Visit note: injection-moulding hall

The customer runs his moulding machines himself, and his own fitters do the repairs at his cost. He wants a six-axis robot arm that travels along a raised track behind the machines, takes mouldings out and packs them. With similar shops we expect to sell 100 a year.

What he needs:

- 12 kg at the tool flange, gripper included, with its centre of gravity on the flange's axis and up to 100 mm ahead of it.
- 2,500 mm of travel at up to 1.5 m/s.
- The wrist must reach 1.6 m from the arm's upright turning axis. The arm must turn at least 150° each way, at 150°/s.
- Parts must be put down within 0.5 mm of the same place each time, anywhere on the track.
- The bay is 3.8 m long. Everything except the swinging arm must stay inside it.
- A conveyor crosses under the track and needs an opening 1.6 m wide and 600 mm high.
- The floor is up to 5 mm out of level over the track.
- The hall crane lifts 500 kg.
- Grippers have an ISO 9409-1-40-4-M6 face and use suction. The hall has air at 6 bar and three-phase 220 V. The control cabinet stands apart and is quoted separately.
- A runaway at full speed, at either end of the travel or of the arm's turn, may cost a cheap part and an hour's work, no more.
- The travel drive must come out with the arm left standing.
- For acceptance runs and open days, the arm should carry a lightweight blue dummy of his carton, about 320 × 220 × 190 mm.

He works inside a fenced cell, indoors. To win the order, our works cost has to stay near €40,000 without the cabinet.

How it is built, and who makes what, is open.

## Design

## What the load asks of each joint

The arm is 800 mm from shoulder to elbow, then 180 mm up and 830 mm along to the wrist. The shoulder stands 150 mm ahead of the turning axis, so the wrist reaches 150 + 800 + √(830² + 180²) = 1,799 mm.

The worst pose is fully stretched and level. With estimated masses, the moment at J2 is 12 × 1.89 + 30 × 0.35 + 30 × 0.85 + 15 × 1.3 + 6 × 1.65 = 88 kg m, or about 860 N m.

| Axis | Needed, N m | Motor and ratio | Rated, N m |
|---|---|---|---|
| J1 | acceleration only | 1.5 kW, 122:1 | 465 |
| J2 | 860 | 3 kW, 121:1 | 1,225 |
| J3 | about 270 | 1.5 kW, 104:1 | 390 |
| J4 | 32 | 400 W, 80:1 | 71 |
| J5 | 12 × 9.81 × 0.24 + 4 = 32 | 200 W, 80:1 | 34 |
| J6 | acceleration only | 200 W, 50:1 | 22 |

The ratings are motor torque × ratio × 0.8 for cycloidal or 0.7 for strain-wave reducers, with up to about 5% taken off for belts and seals. At J2 the reducer sets the limit. J5 has the least in hand. At 150°/s, J1's motor turns at 25 × 122 = 3,050 rpm, 2% over its rated speed, which such servos may exceed on short moves.

The reducers contain the main bearings. J1's allows 2,450 N m of tilt in use and 4,900 for a moment. The stretched arm puts about 1,050 N m on it at rest, 1,900 on a ramp and 2,700 in an emergency stop.

## Choices that shape the machine

| Question | Taken | Rejected, and why |
|---|---|---|
| Travel drive | Rack, with the motor on the carriage | A 40 mm screw of 40 mm lead must turn at 2,250 rpm. Over 3 m between simple bearings it whirls at about 540 |
| Beam | Closed box, 280 × 220 × 7 | An open H-section 220 high has under a hundredth of the torsion constant |
| J1 end stop | Steel post that bends | We want ±170°, so that the arm serves nearly the whole circle. That leaves 73 mm at R210 for lug, post and gaps, and two 40 mm bumpers alone need 80 |
| Large housings | Cored sand castings | The lower arm from solid starts as a block of 1.03 × 0.28 × 0.083 m, or 65 kg, most of it chips |

The cost aim settles the last row. At 100 a year patterns pay back, and dies would not.

## A beam that must not twist

An arm stretched across the track twists the beam. The box's torsion constant is 4A²t/p ≈ 9.7 × 10⁷ mm⁴. Midway between legs 2,300 mm apart, 1,050 N m turns it 0.08 mrad, or 0.14 mm at full reach. The legs give more: with the carriage over one 200 × 150 × 4 leg, its 724 mm length leans 0.35 mrad, or 0.6 mm at the wrist. This sag is steady for a given pose, so it repeats.

The tube itself gets holes but no machined faces. Flat bars are welded on, and the seats are ground on those. The master rail and the rack each bear against a welded strip, ground in the same setting as the seats. The pads carry 0.5 mm of stock, so the weldment must be stress-relieved and straightened to 0.3 mm first.

Each foot stands on four nuts that level it by up to 8 mm each way. The gap is then grouted.

## Moving 360 kg, and stopping it

A 48-tooth, module 2 pinion moves 302 mm a turn. Through a 10:1 gearbox, 1.5 m/s needs 2,984 rpm. Thrust is 4.77 × 10 / 0.048 × 0.9 ≈ 900 N, which accelerates 360 kg (motor inertia included) at 2.5 m/s².

The drive hangs on a bracket whose four screws stand beside the arm's base, so it comes off downward under a standing arm. Dowels guide it, and shims set 0.1 to 0.2 mm of backlash. A felt pinion with a 12-month cartridge greases the rack.

A slow zone of 200 mm at each end limits speed to 0.4 m/s. If that fails, two hydraulic buffers of 330 J each share ½ × 360 × 1.5² = 405 J over 50 mm. The blocks then still stand 16 mm inside the rails' ends.

## The post that is meant to bend

At full reach, with the load 100 mm ahead of the flange, J1 carries an estimated 188 kg m², drive included, so a runaway brings ½ × 188 × 2.62² ≈ 645 J. The post is soft, normalised S355, tapering from 27 to 18 mm so that the bend spreads. It slides into a 42 mm socket under one M6 screw. I estimate its capacity at 650 J, which leaves almost nothing in hand, even if the motor no longer pushes, and is to be tested. Harder steel must not replace it.

J2 and J3 have room for bought polyurethane bumpers, 80 and 50 mm across. An overrun of J2 brings an estimated 493 J of the 500 its bumper takes, so a larger bumper or a lower speed is needed there.

## Leads through turning joints

J1, J3 and J4 are hollow, with spur stages beside them and steel sleeves round the leads. J1 twists its leads 170° over 0.64 m, or 265° a metre; the cable is rated for 360. J2 has its motor in line and no hollow, so a 36 mm conduit loops behind the turret and on to the lower arm. That loop ends J2's back swing at −82°.

The cabinet plugs into a plate behind the beam, and a cable chain follows the carriage. A valve with its vacuum ejector sits under the elbow cover.

## Materials and processes

| Pieces | Material | Process |
|---|---|---|
| Beam, legs, pads | mild steel S235 | sawn, welded; seats ground |
| Carriage, drive bracket | mild steel S235 | laser-cut, milled; the carriage's faces and the bracket's bore ground |
| Base, turret | ductile iron | sand-cast, milled, large bores ground |
| Lower arm, elbow, forearm, wrist | aluminium A356, T6 | sand-cast with cores, milled |
| Gears of J1, J3, J4 | 16MnCr5 | turned, hobbed, case-hardened; bores and seats ground |
| Cable sleeves, cross shaft | steel C45 | turned, seal tracks hardened and ground |
| Stop post | structural steel S355 | turned, left soft |
| Conduit clamps | acetal | milled |
| Dummy carton | acrylic | laser-cut, glued |

Castings need draft, 3 mm of stock on most machined faces, and openings for their cores; the lower arm's three are plugged. Iron suits the base and turret, which J2 doesn't have to lift. Aluminium keeps J2's load down.

Motors, reducers, rails, rack, buffers and connectors are bought, so a fitter can order them by size.

## Building it up, and getting back in

1. Stand the legs on their nuts, lift the beam on, fit rails and rack, level, and grout.
2. Add the carriage and buffers, then the traverse drive, and set its mesh.
3. Join turret, J1 reducer and base, and hoist them on. Then fit the J1 motor, J2 drive, lower arm, elbow, forearm and wrist.
4. Draw in the leads with each joint at mid-range. Fill with grease, and set the zeros with a gauge in paired 3 mm holes.

After a J1 crash, the fitter undoes one screw, swaps post and sleeve, checks J1 and J4 for play, and sets the zero again.

## Check against the brief

| Target | Verdict |
|---|---|
| 12 kg, 100 mm ahead of the flange | Met at rest by calculation, but J5's 5% in hand rests on an estimated wrist, which must be weighed. Its duty in motion is to be worked out and tested; above 34 N m it needs a larger motor and reducer |
| 2,500 mm at 1.5 m/s | Met, but 0.4 m/s in the last 200 mm at each end |
| Reach 1.6 m | Met: 1,799 mm |
| Turn 150° each way at 150°/s | Met: 170° as drawn, 150° once J1 has buffers |
| Repeat within 0.5 mm | To be tested; rack backlash alone is 0.1 to 0.2 mm, and the joints' play at full reach must first be added to it |
| Bay 3.8 m | Met: about 3.4 m, with the chain's bend at its furthest |
| Opening 1.6 × 0.6 m | Met: 1.86 m between the feet, 0.69 m under the inlet plate |
| Floor out by 5 mm | Met: 8 mm each way |
| Lifts under 500 kg | Met: beam with rails about 265 kg, arm about 215 kg, both estimated |
| Tool face, suction, supplies | Face met: four M6 on a 40 mm circle. Supplies met: 200 V servos, and an air line to the ejector. Suction not shown: the ejector must be sized for his grippers, and the hose from forearm to gripper isn't in the model yet |
| Runaway costs a cheap part and an hour | Missed at J1, where a crash overloads two bearings by calculation; the track's buffers are to be tested |
| Travel drive out under a standing arm | Met, with the carriage on the half of the track that has no chain tray below, and clear of the inlet plate |
| Dummy carton | Met: 320 × 224 × 190 mm |
| €40,000 | Not costed; castings, a tube beam and catalogue drives serve it, but a priced parts list must show it |

The weak spots:

- **J1 crash.** In the worst pose I estimate 4,940 N m of tilt on a bearing allowed 4,900. That is just over the limit. J4's bearing sees about 1,010, against the 580 that it may run with. Before release, our ±170° must give way to the 150° that the customer needs, and in the 60° this leaves, a movable stop must replace the post. Hydraulic buffers that lie clear of the lug's path must back it, take the motor's push too, and keep both bearings within their limits. The model that follows still has the post and ±170°.
- **Beam seats.** They depend on good straightening, because little can be ground off. Every weldment must be gauged before grinding.
- **J3 leads.** They twist 330° a metre of the 360 allowed. The cable's maker must confirm its life at that twist, or the free run must grow.
- **Total mass.** It is put at 615 kg: beam with rails 265, arm 215, legs 80, carriage with its drive 55. Leads, cable chain and grease come on top. The first unit must be weighed.

design.py (build123d, millimetres) builds the pieces and their assembly, and ends with product, the parts list, where each made piece names the folder of its shop programs. Its other words: bodies: what moves as one, the first standing still; joins: how the copies of a body hold; joints: a tree, each at 0 in the pose drawn; flexible: thin and springy; stops: copies that meet at the end of a range; couples: gears, screws, belts and cables; cables: drawn only; order: each copy with the way it comes from, and how far; show: about six seconds of the product at work; stands: false if it is held, hung or bolted down; mounted: what a wall, door or bench holds; in_place: wound, tied or threaded where it sits; yearly: how many are made in a year; spec: the ratings, loads, sizes and flows of such a product; drives: what moves each axis; tools: tool points with their payload; unit: two parts of one bought reducer or screw. Part 1 of 5:

FILE: design.py
"""Six-axis arm of 12 kg payload on a raised traverse of 2,500 mm stroke."""

import math
from bisect import bisect
from collections import namedtuple
from functools import cache
from itertools import accumulate

from build123d import *


# ---------------------------------------------------------------- axes and pose
TOP = 1000  # the beam's top above the floor
STROKE, OVERRUN = 2500, 5
CARRIAGE_TOP = 78  # above the beam
SHOULDER_HEIGHT, SHOULDER_OFFSET = 450, 150
ARM_LENGTH, ELBOW_OFFSET, FOREARM_LENGTH, FLANGE_OFFSET = 800, 180, 830, 140
TRAVEL = 130
POSE = {"J1": 23, "J2": -11, "J3": 45.5, "J4": 52, "J5": -44, "J6": -42}
# J2's back swing ends above the conduit's level loop, which crosses the lower arm's plane.
RANGE = {"J1": (-170, 170), "J2": (-82, 140), "J3": (-150, 80), "J4": (-180, 180), "J5": (-125, 125), "J6": (-360, 360)}

FLOOR = Rot(0, 0, 90)  # the beam runs along its x
BEAM = FLOOR * Pos(0, 0, TOP)
CARRIAGE = BEAM * Pos(TRAVEL, 0, CARRIAGE_TOP)
TURRET = CARRIAGE * Rot(0, 0, POSE["J1"] - 90)
ARM = TURRET * Pos(SHOULDER_OFFSET, 0, SHOULDER_HEIGHT) * Rot(0, POSE["J2"], 0)
ELBOW = ARM * Pos(0, 0, ARM_LENGTH) * Rot(0, POSE["J3"], 0)
FOREARM = ELBOW * Pos(FOREARM_LENGTH, 0, ELBOW_OFFSET) * Rot(POSE["J4"], 0, 0)
WRIST = FOREARM * Rot(0, POSE["J5"], 0)
FLANGE = WRIST * Rot(POSE["J6"], 0, 0)

# ---------------------------------------------------------------- features that many pieces share
PITCH = {3: 0.5, 4: 0.7, 5: 0.8, 6: 1, 8: 1.25, 10: 1.5, 12: 1.75, 16: 2, 20: 2.5}
CORE = {3: 2.5, 4: 3.3, 5: 4.2, 6: 5, 8: 6.8, 10: 8.5, 12: 10.2, 16: 14, 20: 17.5}
CLEAR = {3: 3.4, 4: 4.5, 5: 5.5, 6: 6.6, 8: 9, 10: 11, 12: 13.5, 16: 18, 20: 22}
HEAD_ROOM = {3: 6.5, 4: 8, 5: 10, 6: 11, 8: 14, 10: 18, 12: 20}
DRILL_POINT, PRESS_DRILL_POINT = 140, 118
STOCK = 3  # on cast faces that are machined
DRAFT, LEAST_DRAFT = 1.5, 1.2
EDGE_BREAK = 0.5  # on the open edges of plates that are too long to tumble
PILOT_PLAY = 0.04  # comes off every spigot up to 100
H7_PLAY = 0.03  # the larger spigots are h7, as the motors and reducers are sold, and stand in H7 bores
WAYS = {"+X": (1, 0, 0), "-X": (-1, 0, 0), "+Y": (0, 1, 0), "-Y": (0, -1, 0), "+Z": (0, 0, 1), "-Z": (0, 0, -1)}
UP = (Align.CENTER, Align.CENTER, Align.MIN)
FLIP = Rot(180, 0, 0)

# Every place is a Location whose z points out of the work.
Holes = namedtuple("Holes", "at d depth tap blind bore sink ream point", defaults=(0, False, None, 0, False, DRILL_POINT))
Seat = namedtuple("Seat", "at d depth over cored lead", defaults=(STOCK, 0, 0))  # round, cut from `over` above its place to `depth` below
Flat = namedtuple("Flat", "at length width over corner", defaults=(STOCK, 10))  # a rectangle faced down to its place


def axis(way, x=0, y=0, z=0):
    return Location(Plane((x, y, z), x_dir=(0, 1, 0) if way[1] == "X" else (1, 0, 0), z_dir=WAYS[way]))


def spots(way, level, points):
    """Places on a face square to an axis; points are (x, y), (x, z) or (y, z)."""
    return [axis(way, *{"X": (level, u, v), "Y": (u, level, v), "Z": (u, v, level)}[way[1]]) for u, v in points]


def polar(r, angle):
    return r * math.cos(math.radians(angle)), r * math.sin(math.radians(angle))


def ring(place, circle, count, start=None):
    first = 180 / count if start is None else start
    return [place * Pos(*polar(circle / 2, first + 360 * k / count)) for k in range(count)]


def corners(u, v, u0=0, v0=0):
    return [(u0 + a * u, v0 + b * v) for a in (-1, 1) for b in (-1, 1)]


def grid(place, points, z=0):
    return [place * Pos(u, v, z) for u, v in points]


def row(count, pitch):
    return [pitch * (k - (count - 1) / 2) for k in range(count)]


def up(place, z):
    return place * Pos(0, 0, z)


def down(place, z):
    return place * Pos(0, 0, z) * FLIP


def tapped(at, m, depth, blind=True):
    return Holes(at, m, depth, m, blind)


def passing(at, m, depth, head=0):
    return Holes(at, CLEAR[m], depth, bore=(HEAD_ROOM[m], head) if head else None)


def countersunk(at, m, depth):
    return Holes(at, CLEAR[m], depth, sink=round(2.24 * m, 1))


def reamed(at, d, depth, blind=False):
    return Holes(at, d, depth, blind=blind, ream=True)


def zero_mark(place):
    """One of two holes, side by side across a joint, that take the pins of the mastering gauge when the axis is at zero"""
    return Holes([up(place, 1)], 3, 3.5, blind=True, point=PRESS_DRILL_POINT)


def port(places, wall, m=6):
    """For a flush grease plug or a nipple in a cast wall"""
    return tapped([up(at, 1) for at in places], m, wall + 2, False)


def on_draft(place, y):
    """From a place on the parting y = 0, whose x runs along Y, out to y on a face that leans by the least draft."""
    return place * Rot(0, -LEAST_DRAFT, 0) * Pos(y, 0, 0)


def core_of(holes):
    """The drill that goes first, and how deep its full diameter runs."""
    if holes.tap:
        return CORE[holes.tap], holes.depth + 3 * PITCH[holes.tap] * holes.blind
    return holes.d - 0.2 * holes.ream, holes.depth + 1.5 * (holes.ream and holes.blind)


def point_of(d, angle=DRILL_POINT):
    return d / 2 / math.tan(math.radians(angle / 2))


def outline(points):
    """A face from corners (u, v) or (u, v, radius)."""
    with BuildSketch() as sketch:
        with BuildLine():
            Polyline(*[p[:2] for p in points], close=True)
        make_face()
        for u, v, radius in [p for p in points if len(p) > 2]:
            fillet(sketch.vertices().sort_by_distance((u, v, 0))[0], radius)
    face = sketch.face()
    return face if face.normal_at().Z > 0 else -face


def spun(points):
    """The solid of a half section (r, z) or (r, z, radius) about z."""
    return Solid.revolve(Plane.XZ * outline(points), 360, Axis.Z)


def turn(points, place=Pos(), mode=Mode.ADD):
    add(place * spun(points), mode=mode)


def rod(d, z0, z1, place=Pos(), mode=Mode.ADD):
    with Locations(up(place, min(z0, z1))):
        Cylinder(d / 2, abs(z1 - z0), align=UP, mode=mode)


def block(x0, x1, y0, y1, z0, z1, mode=Mode.ADD):
    with Locations(((x0 + x1) / 2, (y0 + y1) / 2, (z0 + z1) / 2)):
        Box(abs(x1 - x0), abs(y1 - y0), abs(z1 - z0), mode=mode)


def rectangle(u0, u1, v0, v1, radius=0):
    return outline([(u, v, radius) if radius else (u, v) for u, v in ((u0, v0), (u1, v0), (u1, v1), (u0, v1))])


def disc(d, u=0, v=0):
    return Pos(u, v) * Face(Wire.make_circle(d / 2))


def raised(face, z0, z1, mode=Mode.ADD, taper=0):
    """Extrudes an outline (x, y) from z0 to z1."""
    extrude(Pos(0, 0, z0) * face, z1 - z0, taper=taper, mode=mode)


def across(face, y0, y1, mode=Mode.ADD, taper=0):
    """Extrudes an outline (x, z) from y0 to y1."""
    extrude(Pos(0, y0, 0) * (Plane.XZ * face), y0 - y1, taper=taper, mode=mode)


def along(face, x0, x1, mode=Mode.ADD):
    """Extrudes an outline (y, z) from x0 to x1."""
    extrude(Pos(x0, 0, 0) * (Plane.YZ * face), x1 - x0, mode=mode)


def drill(*patterns):
    for holes in patterns:
        r, (core, deep) = holes.d / 2, core_of(holes)
        mouth = [(r, 0)]
        if holes.bore:
            mouth = [(holes.bore[0] / 2, 0), (holes.bore[0] / 2, -holes.bore[1]), (r, -holes.bore[1])]
        if holes.sink:
            mouth = [(holes.sink / 2, 0), (r, r - holes.sink / 2)]
        step = [(core / 2, -holes.depth), (core / 2, -deep)] if deep > holes.depth else []
        tip = -deep - point_of(core, holes.point) * holes.blind
        with Locations(*holes.at):
            add(spun([(0, 0), *mouth, (r, -holes.depth), *step, (0, tip)]), mode=Mode.SUBTRACT)


def each(cuts):
    return cuts if isinstance(cuts, list) else [cuts]


def machine(*groups):
    for cut in [cut for cuts in groups for cut in each(cuts)]:
        if isinstance(cut, Flat):
            extrude(cut.at * rectangle(-cut.length / 2, cut.length / 2, -cut.width / 2, cut.width / 2, cut.corner), cut.over + 0.5, mode=Mode.SUBTRACT)
            continue
        r, top = cut.d / 2, cut.over + 0.5
        mouth = [(r, -cut.lead), (r + cut.lead, 0), (r + cut.lead, top)] if cut.lead else [(r, top)]
        turn([(0, top), (0, -cut.depth), (r, -cut.depth), *mouth], cut.at, Mode.SUBTRACT)


def section(x, y0, y1, z0, z1, n, mid, slope):
    """The outline across X at x: y0 to y1 wide at height mid, z0 to z1 high, n its fullness; both halves lean in by the draft."""
    y, half, edges = (y0 + y1) / 2, (y1 - y0) / 2, []
    for high in (z1 - mid, z0 - mid):
        lean = min(slope * abs(high), 0.6 * half)
        turns = [k * math.pi / 400 for k in range(401)]
        rise = [abs(math.sin(t)) ** (2 / n) if 0 < k < 400 else 0 for k, t in enumerate(turns)]
        fine = [Vector(x, y + (half - lean * r) * math.copysign(abs(math.cos(t)) ** (2 / n), math.cos(t)), mid + high * r) for t, r in zip(turns, rise)]
        run = [0, *accumulate((b - a).length for a, b in zip(fine, fine[1:]))]
        marks = [(bisect(run, s := run[-1] * k / 12) - 1, s) for k in range(1, 12)]
        points = [fine[0], *(fine[i] + (fine[i + 1] - fine[i]) * ((s - run[i]) / (run[i + 1] - run[i])) for i, s in marks), fine[-1]]
        ways = [Vector(0, -lean, way * high).normalized() * (run[-1] / 12) for way in (1, -1)]
        edges.append(Edge.make_spline(points, ways, parameters=list(range(13)), scale=False))
    return Wire(edges)


def dome(first, depth):
    x, y0, y1, z0, z1, n, mid = first
    y = (y0 + y1) / 2
    return [(x + depth * (1 - math.sqrt(1 - f * f)), y + (y0 - y) * f, y + (y1 - y) * f, mid + (z0 - mid) * f, mid + (z1 - mid) * f, n, mid)
            for f in (0.12, 0.2, 0.3, 0.4, 0.5, 0.6, 0.7, 0.8, 0.87, 0.93, 0.97, 0.99, 1)]


def even(rows):
    """Rows at even steps, on curves that pass through the given ones and never overshoot them."""
    steps = [math.hypot(b[0] - a[0], max(abs(v - u) for u, v in zip(a[1:5], b[1:5]))) for a, b in zip(rows, rows[1:])]
    rates = [[(v - u) / h for u, v in zip(a, b)] for a, b, h in zip(rows, rows[1:], steps)]
    slopes = [rates[0], *([2 * p * q / (p + q) if p * q > 0 else 0 for p, q in zip(a, b)] for a, b in zip(rates, rates[1:])), rates[-1]]
    out, count = [], min(max(round(sum(steps) / 20), 20), 32)
    for i in range(count):
        s, k = i * sum(steps) / (count - 1), 0
        while k < len(steps) - 1 and s > steps[k]:
            s, k = s - steps[k], k + 1
        t, h = s / steps[k], steps[k]
        out.append([(1 + 2 * t) * (1 - t) ** 2 * a + t * (1 - t) ** 2 * h * p + t * t * (3 - 2 * t) * b + t * t * (t - 1) * h * q
                    for a, b, p, q in zip(rows[k], rows[k + 1], slopes[k], slopes[k + 1])])
    return out


def body(rows, at, wall=0, nose=0):
    """A smooth solid through rows (x, y0, y1, z0, z1, n, mid), or with wall the room inside it; nose closes its start with a dome."""
    if wall:
        slope = lambda k, i: (rows[min(k + 1, len(rows) - 1)][i] - rows[max(k - 1, 0)][i]) / (rows[min(k + 1, len(rows) - 1)][0] - rows[max(k - 1, 0)][0])
        rows = [(r[0], *(r[i] + wall * math.hypot(1, slope(k, i)) * (1 if i % 2 else -1) for i in range(1, 5)), *r[5:]) for k, r in enumerate(rows)]
    if nose:
        rows = dome((rows[0][0] + wall, *rows[0][1:]), nose - wall) + rows[1:]
    rows = even(rows)
    near = [(rows[max(k - 1, 0)], rows[min(k + 1, len(rows) - 1)]) for k in range(len(rows))]
    steep = [min(math.hypot(1, max(abs(b[1] - a[1]), abs(b[2] - a[2])) / (b[0] - a[0])), 4) for a, b in near]
    return Solid.make_loft([at * section(*r, math.tan(math.radians(DRAFT)) * s) for r, s in zip(rows, steep)])


# ---------------------------------------------------------------- catalogue sizes of the drives
# A servo's flange lies on z = 0 and its shaft points up; its plugs are on +x.
Servo = namedtuple("Servo", "watts torque side pilot circle m flange shaft reach key stator brake encoder grams")
SERVO_3000 = Servo(3000, 14.3, 130, 110, 145, 8, 12, 22, 55, 6, 180, 35, 35, 11500)
SERVO_1500 = Servo(1500, 4.77, 130, 110, 145, 8, 12, 22, 55, 6, 125, 35, 35, 7200)
SERVO_1500_SLIM = Servo(1500, 4.77, 100, 95, 115, 8, 10, 19, 55, 6, 130, 28, 30, 5400)
SERVO_400 = Servo(400, 1.27, 60, 50, 70, 5, 7, 14, 30, 5, 72, 32, 24, 1700)
SERVO_200 = Servo(200, 0.64, 60, 50, 70, 5, 7, 14, 30, 5, 50, 32, 24, 1300)
SERVO_SPIGOT = 3
Socket = namedtuple("Socket", "at body flange screws reach cable m")
Bumper = namedtuple("Bumper", "d height m stud joules stroke kilonewtons grams")  # cellular polyurethane on a steel plate
SHOULDER_BUMPER, ELBOW_BUMPER = Bumper(80, 40, 12, 16, 500, 23, 48, 290), Bumper(50, 25, 8, 16, 120, 12, 22, 80)

# A reducer's output face lies on z = 0 and its input points up. case: its z from and to; collar: the same for its bolting flange; pin: its dowels; sunk: its counterbores.
Reducer = namedtuple("Reducer", "ratio output core body flange case collar circle count m out_circle out_count out_m bore hollow pin sunk", defaults=(0,))
CYCLOID_J1 = Reducer(36.75, 190, 190, 210, 250, (5, 68), (26, 48), 232, 16, 8, 156, 12, 10, 76, 57, 6)
CYCLOID_J2 = Reducer(121, 160, 160, 190, 222, (5, 84), (22, 42), 206, 16, 8, 124, 12, 10, 44, 0, 6)
CYCLOID_J3 = Reducer(59, 130, 130, 156, 190, (5, 66), (22, 40), 174, 12, 8, 88, 8, 10, 52, 37, 6)
WAVE_J4 = Reducer(50, 100, 100, 120, 142, (27, 48), (27, 41), 130, 12, 5, 80, 8, 6, 38, 27, 4, 5.5)
WAVE_J5 = Reducer(80, 70, 58, 76, 92, (25, 42), (32, 42), 84, 8, 4, 44, 8, 4, 20, 0, 4)
WAVE_J6 = Reducer(50, 70, 58, 76, 92, (28, 50), (28, 38), 84, 8, 4, 60, 6, 4, 20, 0, 4)
DOWEL_TIGHT, DOWEL_PLAY = 0.02, 0.05  # in the link, and in the reducer
DIAMOND_LAND, DIAMOND_FLANK, DIAMOND_UNDER = {6: 1, 4: 0.6}, 30, 0.01  # a spigot centres each reducer, so its dowels are diamond pins, which only clock it; their heads are g6
GREASE_WAY_D, GREASE_WAYS = 8, {CYCLOID_J1: polar(60, 15), CYCLOID_J2: polar(38, 15)}  # through the output, past the discs and the crankshafts
WHEEL_BEARINGS = {"J1": (75, 95, 10), "J3": (50, 65, 7), "J4": (40, 52, 7)}  # 6815, 6810 and 6808: each centre wheel's second bearing, in the housing
BEVEL_BEARING, BEVEL_BEARING_X = (20, 42, 12), 44  # 6004, behind the mitre gear of J6
BEARING_FLOAT = 0.5  # the reducer locates each of these shafts, so the outer ring stands off its seat's floor
RECESS = 3  # an output's pilot in the link that it turns
O_RING_CORD, O_RING_GROOVE = 2, (1.5, 2.7)  # on a case's spigot; the groove's depth and width, for a squeeze of a quarter

Stage = namedtuple("Stage", "module pinion wheel width")
STAGE_J1, STAGE_J3, STAGE_J4 = Stage(2, 25, 83, 20), Stage(1.5, 38, 67, 16), Stage(1.25, 35, 56, 12)


def centres(stage):
    return stage.module * (stage.pinion + stage.wheel) / 2


def case_holes(unit, place, z=None):
    """Under the bolting flange, looking toward the output."""
    return ring(down(place, unit.collar[1] if z is None else z), unit.circle, unit.count)


def o_ring_z(unit):
    return unit.collar[1] + min((unit.case[1] - unit.collar[1]) / 2, 8)


def o_ring_bore(unit):
    return unit.body - 2 * O_RING_GROOVE[0]


def output_holes(unit, place, web):
    """On the far side of the web that the output is bolted to."""
    return ring(down(place, -web), unit.out_circle, unit.out_count, 0)


def dowel_hole(unit, place, circle, angle=0):
    """Its x points away from the joint's axis, so that the pin's lands lie along the bolt circle."""
    return reamed([place * Rot(0, 0, angle) * Pos(circle / 2, 0)], unit.pin - DOWEL_TIGHT, unit.pin, True)


def case_dowel(unit, place):
    return dowel_hole(unit, down(place, unit.collar[1]), unit.circle)


def output_dowel(unit, place):
    return dowel_hole(unit, place, unit.out_circle, 180 / unit.out_count)


def wheel_seat(name, place, cored):
    return Seat(place, WHEEL_BEARINGS[name][1], WHEEL_BEARINGS[name][2] + BEARING_FLOAT, 0, cored, 0.5)


def motor_holes(servo, place):
    return ring(down(place, 0), servo.circle, 4)


# ---------------------------------------------------------------- beam: the origin in the middle of its top
BEAM_LENGTH, BEAM_WIDTH, BEAM_HEIGHT, BEAM_CORNER, CAP_T = 3196, 280, 220, 12, 2
BEAM_WALL = 7
FRONT, BACK = -BEAM_WIDTH / 2, BEAM_WIDTH / 2
RAIL_Y, RAIL_LENGTH, RAIL_WIDTH, RAIL_HEIGHT, RAIL_SCREWS = 100, 3040, 28, 26, row(38, 80)  # size 30 profile rail
# The pads are clamped true in the welding jig, so that the tube's bow goes into the welds' root gaps. The weldment is stress-relieved and straightened until its pads lie within 0.3;
# then the leg pads are ground flat, and on them both rail seats, the rack's seat and both shoulders in one setting; all holes are drilled and tapped from the rail's shoulder.
RAIL_PAD_WIDTH, RAIL_PAD_T, PAD_STOCK = 32, 12, 0.5
MASTER_LEDGE, RAIL_SHOULDER = 10, (5.5, 4)  # the datums of the master rail and the rack are strips welded on ledges of their pads, since no mill takes the beam's length
RACK_MODULE, RACK_TEETH, RACK_WIDTH, RACK_PITCH_Z, RACK_TOP = 2, 426, 24, -47, -23
RACK_LENGTH, RACK_SCREWS, RACK_SCREW_Z = round(RACK_TEETH * RACK_MODULE * math.pi), row(22, 125), -33
RACK_PAD_T, RACK_PAD_LOW, RACK_LEDGE = 12, -41, 10  # the mesh presses the rack up against its shoulder
LEG_X, LEG_SECTION, LEG_CORNER = 1150, (200, 150), 12
LEG_WALL = 4
LEG_PAD, LEG_PAD_Y, LEG_BOLT_X = (540, 40, 10), 98, (-240, -60, 60, 240)  # the pads lie just outside the leg's walls and near the beam's
HEAD_PLATE, FOOT_PLATE, ANCHORS = (560, 240, 10), (440, 300, 15), corners(185, 118)
HEAD_SKIM, HEAD_TOOLING = 1, (9, corners(200, 40))  # the head plate's two seats are milled once its leg is welded
FOOT_TOOLING = passing(spots("+Z", FOOT_PLATE[2], [(x, 0) for x in row(2, 360)]), 6, FOOT_PLATE[2])  # under the gussets, which close them
LEG_VENT = (170, 120, 15)
FOOT_LIFT = 22  # each foot stands on four nuts, which level the rails by up to 8 each way; the gap is then grouted
ANCHOR_LENGTH, ANCHOR_WASHER, ANCHOR_NUT, LEVELLING_NUT = 70, (21, 37, 3), (20, 30, 18), (20, 30, 10)
HEAD_GUSSET, FOOT_GUSSET, GUSSET_T = (165, 150), (105, 120), 8
LEG_TOP = TOP - BEAM_HEIGHT - LEG_PAD[2] - HEAD_PLATE[2] + HEAD_SKIM
LEG_FOOT = FOOT_LIFT + FOOT_PLATE[2]
EYE_X, EYE_BOSS = 1555, (60, 8)
HATCH, HATCH_AT, HATCH_SCREWS, HAND_HOLES = (310, 106, 2), axis("-Y", -1388, FRONT, -113), corners(119, 25), (-48, 48)
PANEL, PANEL_AT, PANEL_SCREWS = (216, 88, 3), axis("-Y", 1405, FRONT, -98), corners(88, 26)
EARTH_AT = axis("-Y", -1362, FRONT, -24)
CAP_AT = [axis("-X", -BEAM_LENGTH / 2, 0, -BEAM_HEIGHT / 2), axis("+X", BEAM_LENGTH / 2, 0, -BEAM_HEIGHT / 2)]
CAP_SCREWS = corners((BEAM_WIDTH - BEAM_WALL) / 2, 80)
STRIKER, BUFFER_BLOCK, BUFFER_Y, BUFFER_Z = (60, 70, 50), (40, 80, 50), 20, 27
BUFFER_M, BUFFER_PITCH, BUFFER_LENGTH, BUFFER_STROKE, BUFFER_HEAD, BUFFER_NUT = 33, 1.5, 121, 50, (25, 13), (39, 6.5)  # hydraulic, two at each end
BUFFER_X = STROKE / 2 + OVERRUN + STRIKER[0] / 2 + BUFFER_HEAD[1] + BUFFER_STROKE + BUFFER_LENGTH / 2
BUFFER_AT = [Rot(0, 0, turned) * Pos(BUFFER_X, 0, 0) for turned in (180, 0)]
SWITCH, SWITCH_GAP, SWITCH_NUT = (12, 65), 2, (12, 18, 6)  # M12 x 1 barrels of 4 mm range; two nuts set the gap
SWITCH_AT = [(-215, 52), (215, 52), (215, -52)]  # both overtravels, and the one for the slow zones and home
SLOW_ZONE = 200  # before each end of the stroke
DOG_REACH = OVERRUN + BUFFER_STROKE + SWITCH[0]  # each switch stays over its dog until the buffers are home
DOG, SLOW_DOG, DOG_SCREW_END = (DOG_REACH, 16, 22), (SLOW_ZONE + DOG_REACH, 16, 22), 9
DOG_AT = [Pos(x + math.copysign(STROKE / 2 + OVERRUN + DOG[0] / 2, x), y) for x, y in SWITCH_AT[:2]]
SLOW_DOG_AT = [Pos(*SWITCH_AT[2]) * Pos(side * (STROKE / 2 - SLOW_ZONE + SLOW_DOG[0] / 2), 0) for side in (-1, 1)]
DOG_SCREWS, SLOW_DOG_SCREWS = ([(x, 0) for x in row(2, length - 2 * DOG_SCREW_END)] for length in (DOG[0], SLOW_DOG[0]))
SWITCH_TOP = DOG[2] + SWITCH_GAP + SWITCH[1] - CARRIAGE_TOP
CHAIN_Y, CHAIN_WIDTH, CHAIN_HEIGHT, CHAIN_FIXED, CHAIN_MOVING, CHAIN_BEND, CHAIN_SCREW = 385, 90, 45, 255, 176, 1035, (25, 31)
TRAY_X, TRAY_WIDTH, TRAY_SIDE, TRAY_T, TRAY_SCREW_Y = (250, 1598), 134, 40, 1.5, 54
TRAY_HEM, TRAY_HEM_R = 8, TRAY_T  # both rims are hemmed inward, for hands and for the chain: the leg, and the inside radius
TRAY_ARM, TRAY_ARM_X, TRAY_ARM_Y = (40, 60, 455, 10), (CHAIN_FIXED + CHAIN_SCREW[0], 800, 1500), (80, 115)
# The cabinet's leads plug into a bent plate behind the beam, under the traverse motor's way; from there each line runs uncut through the chain. Its places are (y, z)
INLET_X, INLET_T, INLET_Y, INLET_FOOT, INLET_DROP, INLET_Z = -40, 3, (60, 505), 42, 88, -BEAM_HEIGHT - 48
INLET_SCREWS = [(INLET_X - 26, y) for y in TRAY_ARM_Y]
POWER_INLET = Socket((325, INLET_Z), 60, 69.9, 27.8, 70, 25, 4)  # MIL-DTL-5015 size 40
SIGNAL_INLET = Socket((392, INLET_Z), 31.8, 36.5, 14.7, 45, 14, 3)  # MIL-DTL-26482 size 20
TRAVERSE_INLET = Socket((442, INLET_Z), 31.8, 38.1, 14.7, 50, 10, 3)  # MIL-DTL-5015 size 20
INLETS = {"Power": POWER_INLET, "Signal": SIGNAL_INLET, "Traverse": TRAVERSE_INLET}
SMALL_INLETS, SMALL_INLET_REACH = {"Encoder": (485, INLET_Z), "Safety": (215, INLET_Z)}, 20  # IEC 61076-2-101, M12
AIR_SUPPLY, EARTH_SUPPLY = (260, INLET_Z), (175, INLET_Z)
STOP_LEAD_AT, STOP_LEAD_D = axis("+Y", 160, BACK, -190), 20
STOP_LEAD_WAYS = {"stop": (-3.5, 0, 6), "earth": (4, 0, 4)}  # in its grommet: x, y and diameter
LEG_PADS_AT = [Pos(leg * LEG_X, side * LEG_PAD_Y, -BEAM_HEIGHT) for leg in (-1, 1) for side in (-1, 1)]
LEGS = [FLOOR * Pos(leg * LEG_X, 0, 0) for leg in (-1, 1)]

BEAM_HOLES = {
    "eyes": tapped(spots("+Z", 0, [(-EYE_X, 0), (EYE_X, 0)]), 20, BEAM_WALL, False),
    "rails": tapped(spots("+Z", 0, [(x, side * RAIL_Y) for side in (-1, 1) for x in RAIL_SCREWS]), 8, BEAM_WALL, False),
    "rack": tapped(spots("+Y", BACK, [(x, RACK_SCREW_Z) for x in RACK_SCREWS]), 6, BEAM_WALL, False),
    "dogs": tapped([hole for places, screws in ((DOG_AT, DOG_SCREWS), (SLOW_DOG_AT, SLOW_DOG_SCREWS)) for at in places for hole in grid(at, screws)], 6, BEAM_WALL, False),
    "stop lead": Holes([STOP_LEAD_AT], STOP_LEAD_D, BEAM_WALL),
    "legs": tapped([at * Pos(x, 0) * FLIP for at in LEG_PADS_AT for x in LEG_BOLT_X], 16, BEAM_WALL, False),
    "tray": tapped(spots("-Z", -BEAM_HEIGHT, [(x, y) for x in TRAY_ARM_X for y in TRAY_ARM_Y]), 8, BEAM_WALL, False),
    "inlet": tapped(spots("-Z", -BEAM_HEIGHT, INLET_SCREWS), 8, BEAM_WALL, False),
    "hand holes": Holes([HATCH_AT * Pos(x, 0) for x in HAND_HOLES], 80, BEAM_WALL),
    "hatch": tapped([HATCH_AT * Pos(*at) for at in HATCH_SCREWS], 5, BEAM_WALL, False),
    "button": Holes([PANEL_AT], 60, BEAM_WALL),
    "panel": tapped([PANEL_AT * Pos(*at) for at in PANEL_SCREWS], 5, BEAM_WALL, False),
    "earth": tapped([EARTH_AT], 8, BEAM_WALL, False),
    "caps": tapped([at * Pos(u, v) for at in CAP_AT for u, v in CAP_SCREWS], 4, 10),
}
RAIL_PAD_HOLES = tapped(spots("+Z", RAIL_PAD_T, [(x, (RAIL_PAD_WIDTH - RAIL_WIDTH) / 2) for x in RAIL_SCREWS]), 8, RAIL_PAD_T, False)
RACK_PAD_HOLES = tapped(spots("+Z", RACK_PAD_T, [(x, 0) for x in RACK_SCREWS]), 6, RACK_PAD_T, False)
RACK_SEAT = (RACK_PAD_LOW - RACK_SCREW_Z, RACK_TOP - RACK_SCREW_Z)  # from the line of the screws
LEG_PAD_HOLES = tapped(spots("+Z", LEG_PAD[2], [(x, 0) for x in LEG_BOLT_X]), 16, LEG_PAD[2], False)
EYE_BOSS_HOLES = tapped([axis("+Z", z=EYE_BOSS[1])], 20, EYE_BOSS[1], False)
DOG_HOLES, SLOW_DOG_HOLES = (countersunk(spots("+Z", DOG[2], screws), 6, DOG[2]) for screws in (DOG_SCREWS, SLOW_DOG_SCREWS))
BUFFER_BORES = [Seat(at, BUFFER_M + 0.4, BUFFER_BLOCK[0] + 0.5, 0, 0, 0.5) for at in spots("-X", -BUFFER_BLOCK[0] / 2, [(-BUFFER_Y, BUFFER_Z), (BUFFER_Y, BUFFER_Z)])]
STRIKER_SCREWS = [(-16, 0), (16, 0)]
STRIKER_HOLES = tapped(spots("+Z", STRIKER[2], STRIKER_SCREWS), 10, 20)
HEAD_BOLTS = [(x, side * LEG_PAD_Y) for side in (-1, 1) for x in LEG_BOLT_X]
HEAD_SEATS = [Flat(at, HEAD_PLATE[0] + 6, LEG_PAD[1] + 10, HEAD_SKIM, 0) for at in spots("+Z", HEAD_PLATE[2] - HEAD_SKIM, [(0, -LEG_PAD_Y), (0, LEG_PAD_Y)])]


def make_beam():
    half, low = BEAM_WIDTH / 2, -BEAM_HEIGHT
    with BuildPart() as beam:
        along(rectangle(-half, half, low, 0, BEAM_CORNER), -BEAM_LENGTH / 2, BEAM_LENGTH / 2)
        along(rectangle(BEAM_WALL - half, half - BEAM_WALL, low + BEAM_WALL, -BEAM_WALL, BEAM_CORNER - BEAM_WALL), -BEAM_LENGTH, BEAM_LENGTH, Mode.SUBTRACT)
        drill(*BEAM_HOLES.values())
    return beam.part


def bar(length, width, height, *holes):
    """A length of flat bar that lies on z = 0."""
    with BuildPart() as piece:
        Box(length, width, height, align=UP)
        drill(*holes)
    return piece.part


def plate(face, thickness, *holes):
    """A flat blank that lies on z = 0."""
    with BuildPart() as piece:
        raised(face, 0, thickness)
        drill(*holes)
    return piece.part


def centred(length, width, corner=0):
    return rectangle(-length / 2, length / 2, -width / 2, width / 2, corner)


def pierced(face, *groups):
    """The face with round holes; a group is a diameter and its centres."""
    with BuildSketch() as sketch:
        add(face)
        for d, points in groups:
            with Locations(*points):
                Circle(d / 2, mode=Mode.SUBTRACT)
    return sketch.face()


def make_rail_pad():
    return bar(RAIL_LENGTH, RAIL_PAD_WIDTH, RAIL_PAD_T, RAIL_PAD_HOLES)


def ledged_pad(length, seat, ledge, thickness, holes):
    """A ground seat from y to y, and beyond it a raw ledge for a shoulder."""
    (start, end), raw = seat, thickness + PAD_STOCK
    with BuildPart() as pad:
        along(outline([(start, 0), (end + ledge, 0), (end + ledge, raw), (end, raw), (end, thickness), (start, thickness)]), -length / 2, length / 2)
        drill(holes)
    return pad.part


def make_rack_pad():
    return ledged_pad(RACK_LENGTH, RACK_SEAT, RACK_LEDGE, RACK_PAD_T, RACK_PAD_HOLES)


def make_master_pad():
    return ledged_pad(BEAM_LENGTH, (-RAIL_PAD_WIDTH / 2, RAIL_PAD_WIDTH / 2), MASTER_LEDGE, RAIL_PAD_T, RAIL_PAD_HOLES)


def make_rack_shoulder():
    return bar(RACK_LENGTH, *RAIL_SHOULDER)


def make_rail_shoulder():
    return bar(BEAM_LENGTH, *RAIL_SHOULDER)


def make_leg_pad():
    return bar(*LEG_PAD, LEG_PAD_HOLES)


def make_eye_boss():
    return plate(disc(EYE_BOSS[0]), EYE_BOSS[1], EYE_BOSS_HOLES)


def make_dog():
    return bar(*DOG, DOG_HOLES)


def make_slow_dog():
    return bar(*SLOW_DOG, SLOW_DOG_HOLES)


def make_buffer_block():
    with BuildPart() as holder:
        Box(*BUFFER_BLOCK, align=UP)
        machine(BUFFER_BORES)
    return holder.part


def make_striker():
    return bar(*STRIKER, STRIKER_HOLES)


def make_leg():
    with BuildPart() as leg:
        raised(centred(*LEG_SECTION, LEG_CORNER), 0, LEG_TOP - LEG_FOOT)
        raised(centred(*[side - 2 * LEG_WALL for side in LEG_SECTION], LEG_CORNER - LEG_WALL), 0, LEG_TOP, Mode.SUBTRACT)
    return leg.part


def break_rims(piece, skim=0):
    """Chamfers the outer edges of a plate's underside and top; skim is what is milled off the top."""
    for side, size in ((0, EDGE_BREAK), (-1, EDGE_BREAK + skim)):
        chamfer(piece.faces().sort_by(Axis.Z)[side].outer_wire().edges(), size)


def leg_blank(size, corner, *holes):
    with BuildSketch() as blank:
        add(pierced(centred(*size[:2], corner), *holes))
        RectangleRounded(*LEG_VENT, mode=Mode.SUBTRACT)
    return blank.face()


def foot_blank():
    return leg_blank(FOOT_PLATE, 10, (CLEAR[20], ANCHORS))


def head_blank():
    return leg_blank(HEAD_PLATE, 8, (CLEAR[16], HEAD_BOLTS), HEAD_TOOLING)


def make_foot_plate():
    with BuildPart() as foot:
        raised(foot_blank(), 0, FOOT_PLATE[2])
        break_rims(foot)
        drill(FOOT_TOOLING)
    return foot.part


def make_head_plate():
    with BuildPart() as head:
        raised(head_blank(), 0, HEAD_PLATE[2])
        break_rims(head, HEAD_SKIM)
        machine(HEAD_SEATS)
    return head.part


def gusset(reach, height):
    """Its inner corner is snipped to clear the leg's weld."""
    return plate(outline([(10, 0), (reach, 0), (reach, 10), (10, height), (0, height), (0, 10)]), GUSSET_T)


def make_head_gusset():
    return gusset(*HEAD_GUSSET)


def make_foot_gusset():
    return gusset(*FOOT_GUSSET)


def make_end_cap():
    return plate(pierced(centred(BEAM_WIDTH, BEAM_HEIGHT, BEAM_CORNER), (CLEAR[4], CAP_SCREWS)), CAP_T)


def make_hatch():
    with BuildSketch() as oval:
        SlotOverall(*HATCH[:2])
    return plate(pierced(oval.face(), (CLEAR[5], HATCH_SCREWS)), HATCH[2])


def make_stop_panel():
    return plate(pierced(centred(*PANEL[:2], 26), (CLEAR[5], PANEL_SCREWS), (22.3, [(0, 0)])), PANEL[2])  # the 22 mm cut-out of IEC 60947-5-1


TRAY_ARM_HOLES = tapped(spots("+Z", TRAY_ARM[3], [(0, CHAIN_Y + side * y) for y in (TRAY_SCREW_Y, CHAIN_SCREW[1]) for side in (-1, 1)]), 6, TRAY_ARM[3], False)
TRAY_SCREWS = [(x, side * TRAY_SCREW_Y) for x in TRAY_ARM_X for side in (-1, 1)]
CHAIN_FOOT_SCREWS = [(CHAIN_FIXED + CHAIN_SCREW[0], side * CHAIN_SCREW[1]) for side in (-1, 1)]
TRAY_HOLES = (CLEAR[6], TRAY_SCREWS + CHAIN_FOOT_SCREWS)
TRAY = Pos(0, CHAIN_Y, -BEAM_HEIGHT)


def tray_arm_blank():
    width, start, end, _ = TRAY_ARM
    return pierced(rectangle(-width / 2, width / 2, start, end, 5), (CLEAR[8], [(0, y) for y in TRAY_ARM_Y]))


def make_tray_arm():
    with BuildPart() as arm:
        raised(tray_arm_blank(), 0, TRAY_ARM[3])
        break_rims(arm)
        drill(TRAY_ARM_HOLES)
    return arm.part


def make_chain_tray():
    half, t, curl = TRAY_WIDTH / 2, TRAY_T, TRAY_HEM_R + TRAY_T
    wall = TRAY_SIDE - curl
    with BuildSketch() as hems:
        with Locations((half - curl, wall)):
            Circle(curl)
            Circle(TRAY_HEM_R, mode=Mode.SUBTRACT)
            Rectangle(2 * curl, curl, align=(Align.CENTER, Align.MAX), mode=Mode.SUBTRACT)
        add(rectangle(half - 2 * curl, half - 2 * curl + t, wall - TRAY_HEM, wall))
        mirror(about=Plane.YZ)
    with BuildPart() as tray:
        along(outline([(-half, wall), (-half, 0, 2 * t), (half, 0, 2 * t), (half, wall), (half - t, wall), (half - t, t, t), (t - half, t, t), (t - half, wall)]), *TRAY_X)
        extrude(Plane.YZ.offset(TRAY_X[0]) * hems.sketch, TRAY_X[1] - TRAY_X[0], dir=WAYS["+X"])
        drill(Holes(spots("+Z", t, TRAY_HOLES[1]), TRAY_HOLES[0], t))
    return tray.part


INLET_BEND = 1.5 * INLET_T  # inside radius
INLET_NOTCH = [(INLET_Y[0], -BEAM_HEIGHT - 22), (BACK, -BEAM_HEIGHT - INLET_DROP)]
INLET_CUT_OUTS = [*[(socket.body + 0.5, [socket.at]) for socket in INLETS.values()], (12.3, list(SMALL_INLETS.values())), (10.3, [AIR_SUPPLY])]
INLET_HOLES = [*[tapped(spots("+X", INLET_X, corners(socket.screws, socket.screws, *socket.at)), socket.m, INLET_T, False) for socket in INLETS.values()],
               tapped(spots("+X", INLET_X, [EARTH_SUPPLY]), 8, INLET_T, False)]


def make_inlet_plate():
    top, low, end, inner = -BEAM_HEIGHT, -BEAM_HEIGHT - INLET_DROP, INLET_X - INLET_FOOT, INLET_X - INLET_T
    with BuildPart() as sheet:
        across(outline([(end, top), (INLET_X, top, INLET_BEND + INLET_T), (INLET_X, low), (inner, low), (inner, top - INLET_T, INLET_BEND), (end, top - INLET_T)]), *INLET_Y)
        along(outline([*INLET_NOTCH, (INLET_Y[0], low)]), inner, INLET_X, Mode.SUBTRACT)
        drill(passing(spots("+Z", top, INLET_SCREWS), 8, INLET_T), *[Holes(spots("+X", INLET_X, points), d, INLET_T) for d, points in INLET_CUT_OUTS], *INLET_HOLES)
    return sheet.part


# ---------------------------------------------------------------- carriage: the origin on its top, under J1
CARRIAGE_HALF, CARRIAGE_Y, CARRIAGE_T, CARRIAGE_CORNER = 235, (-182, 222), 24, 10  # ground from 25 plate
CARRIAGE_WINDOWS = [(side * 120, 0, 150, 120, 14) for side in (-1, 1)]
CARRIAGE_NOTCHES = [(side * CARRIAGE_HALF, 0, 50, 26, 8) for side in (-1, 1)]  # take the eye bolts when the buffers are home
BLOCK_AT, BLOCK_SCREWS, BLOCK = corners(150, RAIL_Y), corners(20, 20), (97, 60, 42)
PINION_TEETH = 48
DRIVE = axis("-Y", 0, 210, RACK_PITCH_Z - RACK_MODULE * PINION_TEETH / 2 - CARRIAGE_TOP)
BRACKET_T, BRACKET_HALF, GEARBOX_PILOT, GEARBOX_CIRCLE, GEARBOX_LENGTH = 20, 75, 110, 130, 137
BRACKET_WING, BRACKET_SCREW_X = 172, (-160, -135, 135, 160)  # beside the base, so that the drive comes off under the standing arm
BRACKET_DOWEL_X = (-100, 100)  # take the thrust, and guide the bracket up and down
SHIM_T, SHIM_END = 1, 12  # picked in steps of 0.05, for 0.1 to 0.2 of backlash all along the rack
BRACKET_TOP = -CARRIAGE_T - SHIM_T - DRIVE.position.Z
FELT_TEETH, FELT_X, FELT_Z = 18, 66, (35, 57)  # a felt pinion greases the rack
FELT_AT = axis("+Z", FELT_X, RACK_MODULE * (PINION_TEETH - FELT_TEETH) / 2, BRACKET_T)
LUBRICATOR, LUBRICATOR_AT = (52, 62), axis("-Z", 45, 100)
BRACKET_SIDE = [(BRACKET_HALF, -72, 30), (BRACKET_HALF, BRACKET_TOP - 40, 20), (BRACKET_WING, BRACKET_TOP - 30, 5), (BRACKET_WING, BRACKET_TOP)]
BRACKET_OUTLINE = BRACKET_SIDE + [(-x, *rest) for x, *rest in reversed(BRACKET_SIDE)]
BRACKET_HOLES = {
    "gearbox": passing(ring(axis("+Z", z=BRACKET_T), GEARBOX_CIRCLE, 4), 8, BRACKET_T),
    "carriage": tapped(spots("+Y", BRACKET_TOP, [(x, BRACKET_T / 2) for x in BRACKET_SCREW_X]), 10, 20),
    "dowels": reamed(spots("+Y", BRACKET_TOP, [(x, BRACKET_T / 2) for x in BRACKET_DOWEL_X]), 7.98, 15, True),
    "greasing": tapped([FELT_AT, down(LUBRICATOR_AT, -BRACKET_T)], 8, BRACKET_T, False),
}
BRACKET_SEAT = Seat(axis("-Z"), GEARBOX_PILOT, BRACKET_T + 1, 0, 0, 0.8)
CHAIN_BRACKET, CHAIN_BRACKET_T = (CHAIN_MOVING + 6, CARRIAGE_HALF, 125, CHAIN_Y + CHAIN_WIDTH / 2), 8
CHAIN_BRACKET_SCREWS = [(208, 145), (208, 200)]
CHAIN_HEAD_SCREWS = [(CHAIN_MOVING + CHAIN_SCREW[0], CHAIN_Y + side * CHAIN_SCREW[1]) for side in (-1, 1)]
CHAIN_BRACKET_HOLES = tapped(spots("+Z", CHAIN_BRACKET_T, CHAIN_HEAD_SCREWS), 6, CHAIN_BRACKET_T, False)
BASE_BOLTS, BASE_DOWELS = corners(140, 140), [(-162, -100), (162, 100)]
CARRIAGE_HOLES = {
    "blocks": passing(spots("+Z", 0, [(x + u, y + v) for x, y in BLOCK_AT for u, v in BLOCK_SCREWS]), 8, CARRIAGE_T, 9),
    "base": tapped(spots("+Z", 0, BASE_BOLTS), 16, CARRIAGE_T, False),
    "dowels": reamed(spots("+Z", 0, BASE_DOWELS), 7.98, 15, True),
    "striker": passing(spots("+Z", 0, STRIKER_SCREWS), 10, CARRIAGE_T, 11),
    "bracket": passing(spots("+Z", 0, [(x, DRIVE.position.Y - BRACKET_T / 2) for x in BRACKET_SCREW_X]), 10, CARRIAGE_T, 11),
    "bracket dowels": reamed(spots("+Z", 0, [(x, DRIVE.position.Y - BRACKET_T / 2) for x in BRACKET_DOWEL_X]), 8 + DOWEL_PLAY, CARRIAGE_T),
    "chain": tapped(spots("+Z", 0, CHAIN_BRACKET_SCREWS), 8, CARRIAGE_T, False),
    "tooling": Holes(spots("+Z", 0, [(-22, 52), (22, 52), (0, -52)]), 9, CARRIAGE_T),
    "switches": Holes(spots("+Z", 0, SWITCH_AT), SWITCH[0] + 0.5, CARRIAGE_T),
}


def make_carriage():
    with BuildPart() as carriage:
        raised(rectangle(-CARRIAGE_HALF, CARRIAGE_HALF, *CARRIAGE_Y, CARRIAGE_CORNER), -CARRIAGE_T, 0)
        for x, y, *window in CARRIAGE_WINDOWS + CARRIAGE_NOTCHES:
            raised(Pos(x, y) * centred(*window), -CARRIAGE_T, 0, Mode.SUBTRACT)
        break_rims(carriage)
        drill(*CARRIAGE_HOLES.values())
    return carriage.part


def make_drive_bracket():
    with BuildPart() as bracket:
        raised(outline(BRACKET_OUTLINE), 0, BRACKET_T)
        machine(BRACKET_SEAT)
        drill(*BRACKET_HOLES.values())
    return bracket.part


def make_bracket_shim():
    """Open toward the beam, so that it slides out once its two screws are slack."""
    pitch = BRACKET_SCREW_X[1] - BRACKET_SCREW_X[0]
    with BuildSketch() as blank:
        RectangleRounded(pitch + 2 * SHIM_END, BRACKET_T, 2)
        with Locations(*[(x, -BRACKET_T / 2) for x in row(2, pitch)]):
            SlotCenterToCenter(BRACKET_T, CLEAR[10], rotation=90, mode=Mode.SUBTRACT)
    return plate(blank.face(), SHIM_T)


def make_chain_bracket():
    return plate(pierced(rectangle(*CHAIN_BRACKET, 6), (CLEAR[8], CHAIN_BRACKET_SCREWS)), CHAIN_BRACKET_T, CHAIN_BRACKET_HOLES)


# ---------------------------------------------------------------- base
BASE_FLANGE, BASE_FLANGE_T = 360, 20
BASE_R, BASE_DECK, BASE_WALL = 176, 110, 7
PEDESTAL_R, PEDESTAL_TOP, PEDESTAL_WEB = 106, 160, 18  # a cone under the turret's skirt leads the J1 seat into the drum's wall
BOX_HALF, BOX_END, BOX_FLOOR = 115, 345, 7
BOX_WINDOW = (-95, 95, 17, 93)
PLATE_SCREWS = corners(102, 28, 0, 55)

STOP_PIN_D, STOP_SOCKET, STOP_BOSS_R = 42, 40, 40  # the post of J1 slides into its socket
J1_STOP_Y, J1_STOP_Z = 210, BASE_DECK + 1
J1_STOP_AT = axis("+Z", 0, J1_STOP_Y, J1_STOP_Z)
STOP_KEEPER_AT = J1_STOP_AT * Pos(0, 29)  # a screw and washer over the rim of the post's foot
STOP_BLOCK_Z = J1_STOP_Z - STOP_SOCKET - BASE_WALL  # the underside of the block that ties the socket to the box's roof and the drum's wall
STOP_BLOCK_HALF, STOP_BLOCK_END = (36, 66), J1_STOP_Y + 38  # half as wide there and at the roof
STOP_BLOCK_RELIEF = (J1_STOP_Y - 30, 10)  # it ends in a step over the grommet: its y and height
J1_GROMMET_D, BASE_GROMMET_AT, BASE_GROMMET_GRIP = 58, axis("-Y", 0, 163, 40) * Rot(0, 0, 180), 15  # in the wall between box and drum
BASE_EARTH_AT = axis("+Z", 60, 290, BASE_DECK)
J1_UNIT = axis("+Z", z=PEDESTAL_TOP)
# J1 takes 4.5 l of NLGI 00 grease from below, by a hose from a nipple in the base: it rises through the reducer and drives the old grease out at the turret's drain.
# With the nipple out, the reducer empties the same way.
J1_INLET = down(J1_UNIT * Pos(*GREASE_WAYS[CYCLOID_J1]), -PEDESTAL_WEB)
J1_NIPPLE = Rot(0, 0, 15) * axis("+X", BASE_R, 0, 80)
BASE_CUTS = {
    "underside": Flat(axis("-Z", y=(BOX_END - BASE_FLANGE / 2) / 2) * Rot(0, 0, 90), BOX_END + BASE_FLANGE / 2 + 30, BASE_FLANGE + 20, 2 * STOCK),
    "underside of the web": Seat(down(J1_UNIT, -PEDESTAL_WEB), CYCLOID_J1.out_circle + 24, 0, cored=40),
    "seat of the J1 output": Seat(up(J1_UNIT, RECESS), CYCLOID_J1.output, RECESS, 0, 40, 0.8),
    "cable way": Seat(J1_UNIT, 54, PEDESTAL_WEB + 1, 0, 40),
    "spot face of a foot": [Seat(at, 33, 0, 2) for at in spots("+Z", BASE_FLANGE_T, BASE_BOLTS)],
    "seat of the stop": Seat(J1_STOP_AT, 2 * STOP_BOSS_R + 4, 0),
    "socket of the stop": Seat(J1_STOP_AT, STOP_PIN_D, STOP_SOCKET, 0, 0, 1),
    "seat of the connector plate": Flat(axis("+Y", 0, BOX_END, BASE_DECK / 2), 2 * BOX_HALF + 30, BASE_DECK + 30, 2 * STOCK),
}
BASE_HOLES = {
    "feet": passing(spots("+Z", BASE_FLANGE_T, BASE_BOLTS), 16, BASE_FLANGE_T),
    "dowels": Holes(spots("-Z", 0, BASE_DOWELS), 8.1, BASE_FLANGE_T + 2),
    "output": passing(output_holes(CYCLOID_J1, J1_UNIT, PEDESTAL_WEB), 10, PEDESTAL_WEB),
    "output dowel": output_dowel(CYCLOID_J1, J1_UNIT),
    "grease way": tapped([J1_INLET], 10, PEDESTAL_WEB, False),
    "grease nipple": port([J1_NIPPLE], BASE_WALL + 1, 10),
    "J1 zero": zero_mark(axis("+X", BASE_R - 0.5, 0, BASE_DECK - 15)),
    "earth": tapped([BASE_EARTH_AT], 8, BASE_WALL, False),
    "stop keeper": tapped([STOP_KEEPER_AT], 6, 12),
    "plate": tapped(spots("+Y", BOX_END, PLATE_SCREWS), 5, 10, False),
}


@cache
def base_outside():
    half = BASE_FLANGE / 2
    with BuildPart() as base:
        raised(rectangle(-BOX_HALF - 3, BOX_HALF + 3, half / 2, BOX_END + 2 * STOCK - 0.5, 8), -STOCK, BASE_DECK, taper=DRAFT)
        fillet(base.edges().group_by(Axis.Z)[-1], 4)
        raised(rectangle(-half, half, -half, half, 28), -STOCK, BASE_FLANGE_T + 1.5, taper=DRAFT)
        turn([(0, 0), (BASE_R + 1, 0), (BASE_R - 1, BASE_DECK, 5), (BASE_R - 10, BASE_DECK, 6), (PEDESTAL_R, PEDESTAL_TOP + RECESS, 3), (0, PEDESTAL_TOP + RECESS)])
        turn([(0, BASE_DECK - 2), (STOP_BOSS_R + 0.5, BASE_DECK - 2), (STOP_BOSS_R - 0.5, J1_STOP_Z + STOCK), (0, J1_STOP_Z + STOCK)], Pos(0, J1_STOP_Y))
    return base.part


@cache
def base_room():
    inner, roof = BASE_R - BASE_WALL, PEDESTAL_TOP - PEDESTAL_WEB - STOCK
    (foot, head), (step, rise) = STOP_BLOCK_HALF, STOP_BLOCK_RELIEF
    with BuildPart() as stop_block:
        across(outline([(-head, BASE_DECK), (-foot, STOP_BLOCK_Z, 10), (foot, STOP_BLOCK_Z, 10), (head, BASE_DECK)]), 0, BOX_END)
        along(outline([(0, BASE_DECK), (0, STOP_BLOCK_Z + rise), (step, STOP_BLOCK_Z + rise, 4), (step + rise / 2, STOP_BLOCK_Z, 4), (STOP_BLOCK_END, STOP_BLOCK_Z, 16), (STOP_BLOCK_END, BASE_DECK)]),
              -BOX_HALF, BOX_HALF, Mode.INTERSECT)
    with BuildPart() as room:
        along(rectangle(0, BOX_END - 10, BOX_FLOOR, BASE_DECK - BASE_WALL, 4), BASE_WALL - BOX_HALF, BOX_HALF - BASE_WALL)
        turn([(0, 0), (BASE_R + 1, 0), (BASE_R - 1, BASE_DECK), (0, BASE_DECK)], mode=Mode.SUBTRACT)
        raised(rectangle(-BOX_HALF, BOX_HALF, 100, STOP_BLOCK_END), BASE_DECK - 16, BASE_DECK, Mode.SUBTRACT)  # the roof is thicker under the stop
        add(stop_block.part, mode=Mode.SUBTRACT)
        turn([(0, -STOCK), (inner + 1, -STOCK), (inner - 1, BASE_DECK - 14, 15), (PEDESTAL_R + 12, roof, 12), (20, roof), (20, PEDESTAL_TOP + RECESS), (0, PEDESTAL_TOP + RECESS)])
        rod(J1_GROMMET_D + 14, -BASE_GROMMET_GRIP, 0, BASE_GROMMET_AT, Mode.SUBTRACT)
        rod(J1_GROMMET_D, -BASE_GROMMET_GRIP - 1, 1, BASE_GROMMET_AT)
        across(rectangle(*BOX_WINDOW, 8), BOX_END - 20, BOX_END + 4 * STOCK)
    return room.part


def make_base():
    with BuildPart() as base:
        add(base_outside())
        add(base_room(), mode=Mode.SUBTRACT)
        machine(*BASE_CUTS.values())
        drill(*BASE_HOLES.values())
    return base.part


# ---------------------------------------------------------------- turret
DRUM_R, DRUM_FOOT, DRUM_TOP, DRUM_WALL = 180, 113, 297, 6
DECK_UNDER, J1_MOTOR_SEAT = 290, 305
SHOULDER_R, SHOULDER_FRONT, SHOULDER_BACK, SHOULDER_WALL = 132, -112, 20, 7
SHOULDER_FOOT = [(135, 207), (48, 207), (48, 300)]
J2_OUTPUT_Y, J2_MOTOR_Y = -125, 25
LEDGE_END, LEDGE_TOP, LEDGE_FOOT, LEDGE_HALF = -213, 276, 203, 60
LEDGE_SCREWS = [(-199, y) for y in row(3, 42)]
LUG_END, LUG_HALF, LUG_Z = 220, (29, 12), (170, 215)  # half as wide at its root and at its blade
LUG_SLOPE = 40  # the top of the blade rises toward the root
LUG_ROOT_END, LUG_ROOT_Z = 195, (160, 240)  # beyond the root the flanks are parallel and the underside is round, for the post to bend over
LUG_BACK = 166  # the skirt is thicker behind it
# The lower arm's edges meet a bumper 1 to 3 degrees past each end of the range. An overrun with the rated load brings 373 J, and its weight 120 J more: 23 mm and 48 kN.
J2_BUMPER_Y, J2_LUG_END = -154, -186
J2_LUG_ANGLE, J2_LUG_FACE, J2_LUG_LEVER, J2_LUG_T = 135, 119, 145, 46  # forward: a lug on the shoulder's foot
J2_CORBEL_X, J2_CORBEL = -40, [(0, 252), (10, 252), (41, 282), (41, DRUM_TOP + 4.5), (0, DRUM_TOP + 4.5)]  # backward: a corbel on the drum's wall
J1_SEAL = (55, 72, 8)
J1_SEAL_Z, J1_BEARING_Z, J1_DRAIN_Z = 287, 274, 222
J1_BEARING_FLOOR = J1_BEARING_Z + WHEEL_BEARINGS["J1"][2] + BEARING_FLOAT
SHOULDER = Pos(SHOULDER_OFFSET, 0, SHOULDER_HEIGHT)
J2_UNIT = axis("+Y", y=J2_OUTPUT_Y)
J1_MOTOR = Pos(0, centres(STAGE_J1), J1_MOTOR_SEAT) * Rot(0, 0, 180) * FLIP
J2_MOTOR = SHOULDER * axis("-Y", y=J2_MOTOR_Y) * Rot(0, 0, -90)
J2_LUG = SHOULDER * Rot(0, J2_LUG_ANGLE, 0) * axis("-X", J2_LUG_FACE, 0, J2_LUG_LEVER)
J2_BUMPERS = [on_draft(at, J2_BUMPER_Y) for at in (J2_LUG, axis("+Z", J2_CORBEL_X, 0, DRUM_TOP + 4) * Rot(0, 0, 90))]
J1_SEAT = down(J1_UNIT, CYCLOID_J1.collar[1])
J2_SEAT = down(SHOULDER * J2_UNIT, CYCLOID_J2.collar[1])
# J2 takes 2.9 l of NLGI 00 grease by a plug in the arm's hub: it passes through the reducer and drives the old grease out at the drain, level with the shoulder's floor.
J2_DRAIN = axis("-Y", 63, SHOULDER_FRONT + 1, J1_MOTOR_SEAT + 10)
J1_VENT, J2_VENT = axis("+Z", -62, -56, DRUM_TOP + 1), SHOULDER * axis("+Y", 0, SHOULDER_BACK - 1, 110)  # open while the grease goes in
J1_DRAIN = Rot(0, 0, 135) * axis("+X", DRUM_R, 0, J1_DRAIN_Z)  # level with the floor of the gear chamber
J1_GROMMET_AT = axis("+Z", z=J1_MOTOR_SEAT + 2 * STOCK)
J1_WAYS = {"J1 power": (15, 2, 9), "J1 encoder": (13, 12, 6), "J2 power": (10, -11, 9), "J2 encoder": (0, -17, 6), "harness": (-3, 11, 16), "signals": (-16, 1, 10), "air": (-12, -11, 6)}
BASE_WAYS = {**J1_WAYS, "switch 1": (4, 2, 4), "switch 2": (-6, -5, 4), "switch 3": (0, -6, 4)}
TURRET_CUTS = {
    "foot of the drum": Seat(axis("-Z", z=DRUM_FOOT), 2 * DRUM_R + 10, 0, 2 * STOCK, 2 * (DRUM_R - DRUM_WALL) - 6),
    "face for the J1 reducer": Seat(J1_SEAT, CYCLOID_J1.flange + 6, 0, cored=CYCLOID_J1.body - 2 * STOCK),
    "bore for the J1 reducer": Seat(J1_SEAT, CYCLOID_J1.body, 21, 0, CYCLOID_J1.body - 2 * STOCK, 1),
    "seat of the wheel's bearing": wheel_seat("J1", axis("-Z", z=J1_BEARING_Z), J1_GROMMET_D),
    "seat of the seal": Seat(axis("-Z", z=J1_BEARING_FLOOR), J1_SEAL[1], J1_SEAL_Z + J1_SEAL[2] - J1_BEARING_FLOOR, 0, J1_GROMMET_D, 0.8),
    "face for the J1 motor": Flat(down(J1_MOTOR, 0), 156, 136, 2 * STOCK),
    "bore for the J1 motor": Seat(down(J1_MOTOR, 0), SERVO_1500.pilot, J1_MOTOR_SEAT - DECK_UNDER + 1, 0, 0, 1),
    "face for a vent plug": [Seat(at, 20, 0, 4) for at in (J1_VENT, J2_VENT)],
    "ledge": Flat(axis("+Z", LEDGE_END + 8, 0, LEDGE_TOP), 44, 2 * LEDGE_HALF + 30),
    "end of the ledge": Flat(axis("-Z", LEDGE_END - 10, 0, LEDGE_TOP + STOCK + 1), 24, 2 * LEDGE_HALF + 24, 47),
    "face for the J2 reducer": Seat(J2_SEAT, CYCLOID_J2.flange + 4, 0, cored=CYCLOID_J2.body - 2 * STOCK),
    "bore for the J2 reducer": Seat(J2_SEAT, CYCLOID_J2.body, 22, 0, CYCLOID_J2.body - 2 * STOCK, 1),
    "face for the drain plug": Seat(J2_DRAIN, 24, 0, 1),
    "face for the J2 motor": Seat(down(J2_MOTOR, 0), 184, 0, cored=SERVO_3000.pilot - 2 * STOCK),
    "bore for the J2 motor": Seat(down(J2_MOTOR, 0), SERVO_3000.pilot, 15, 0, SERVO_3000.pilot - 2 * STOCK, 1),
}
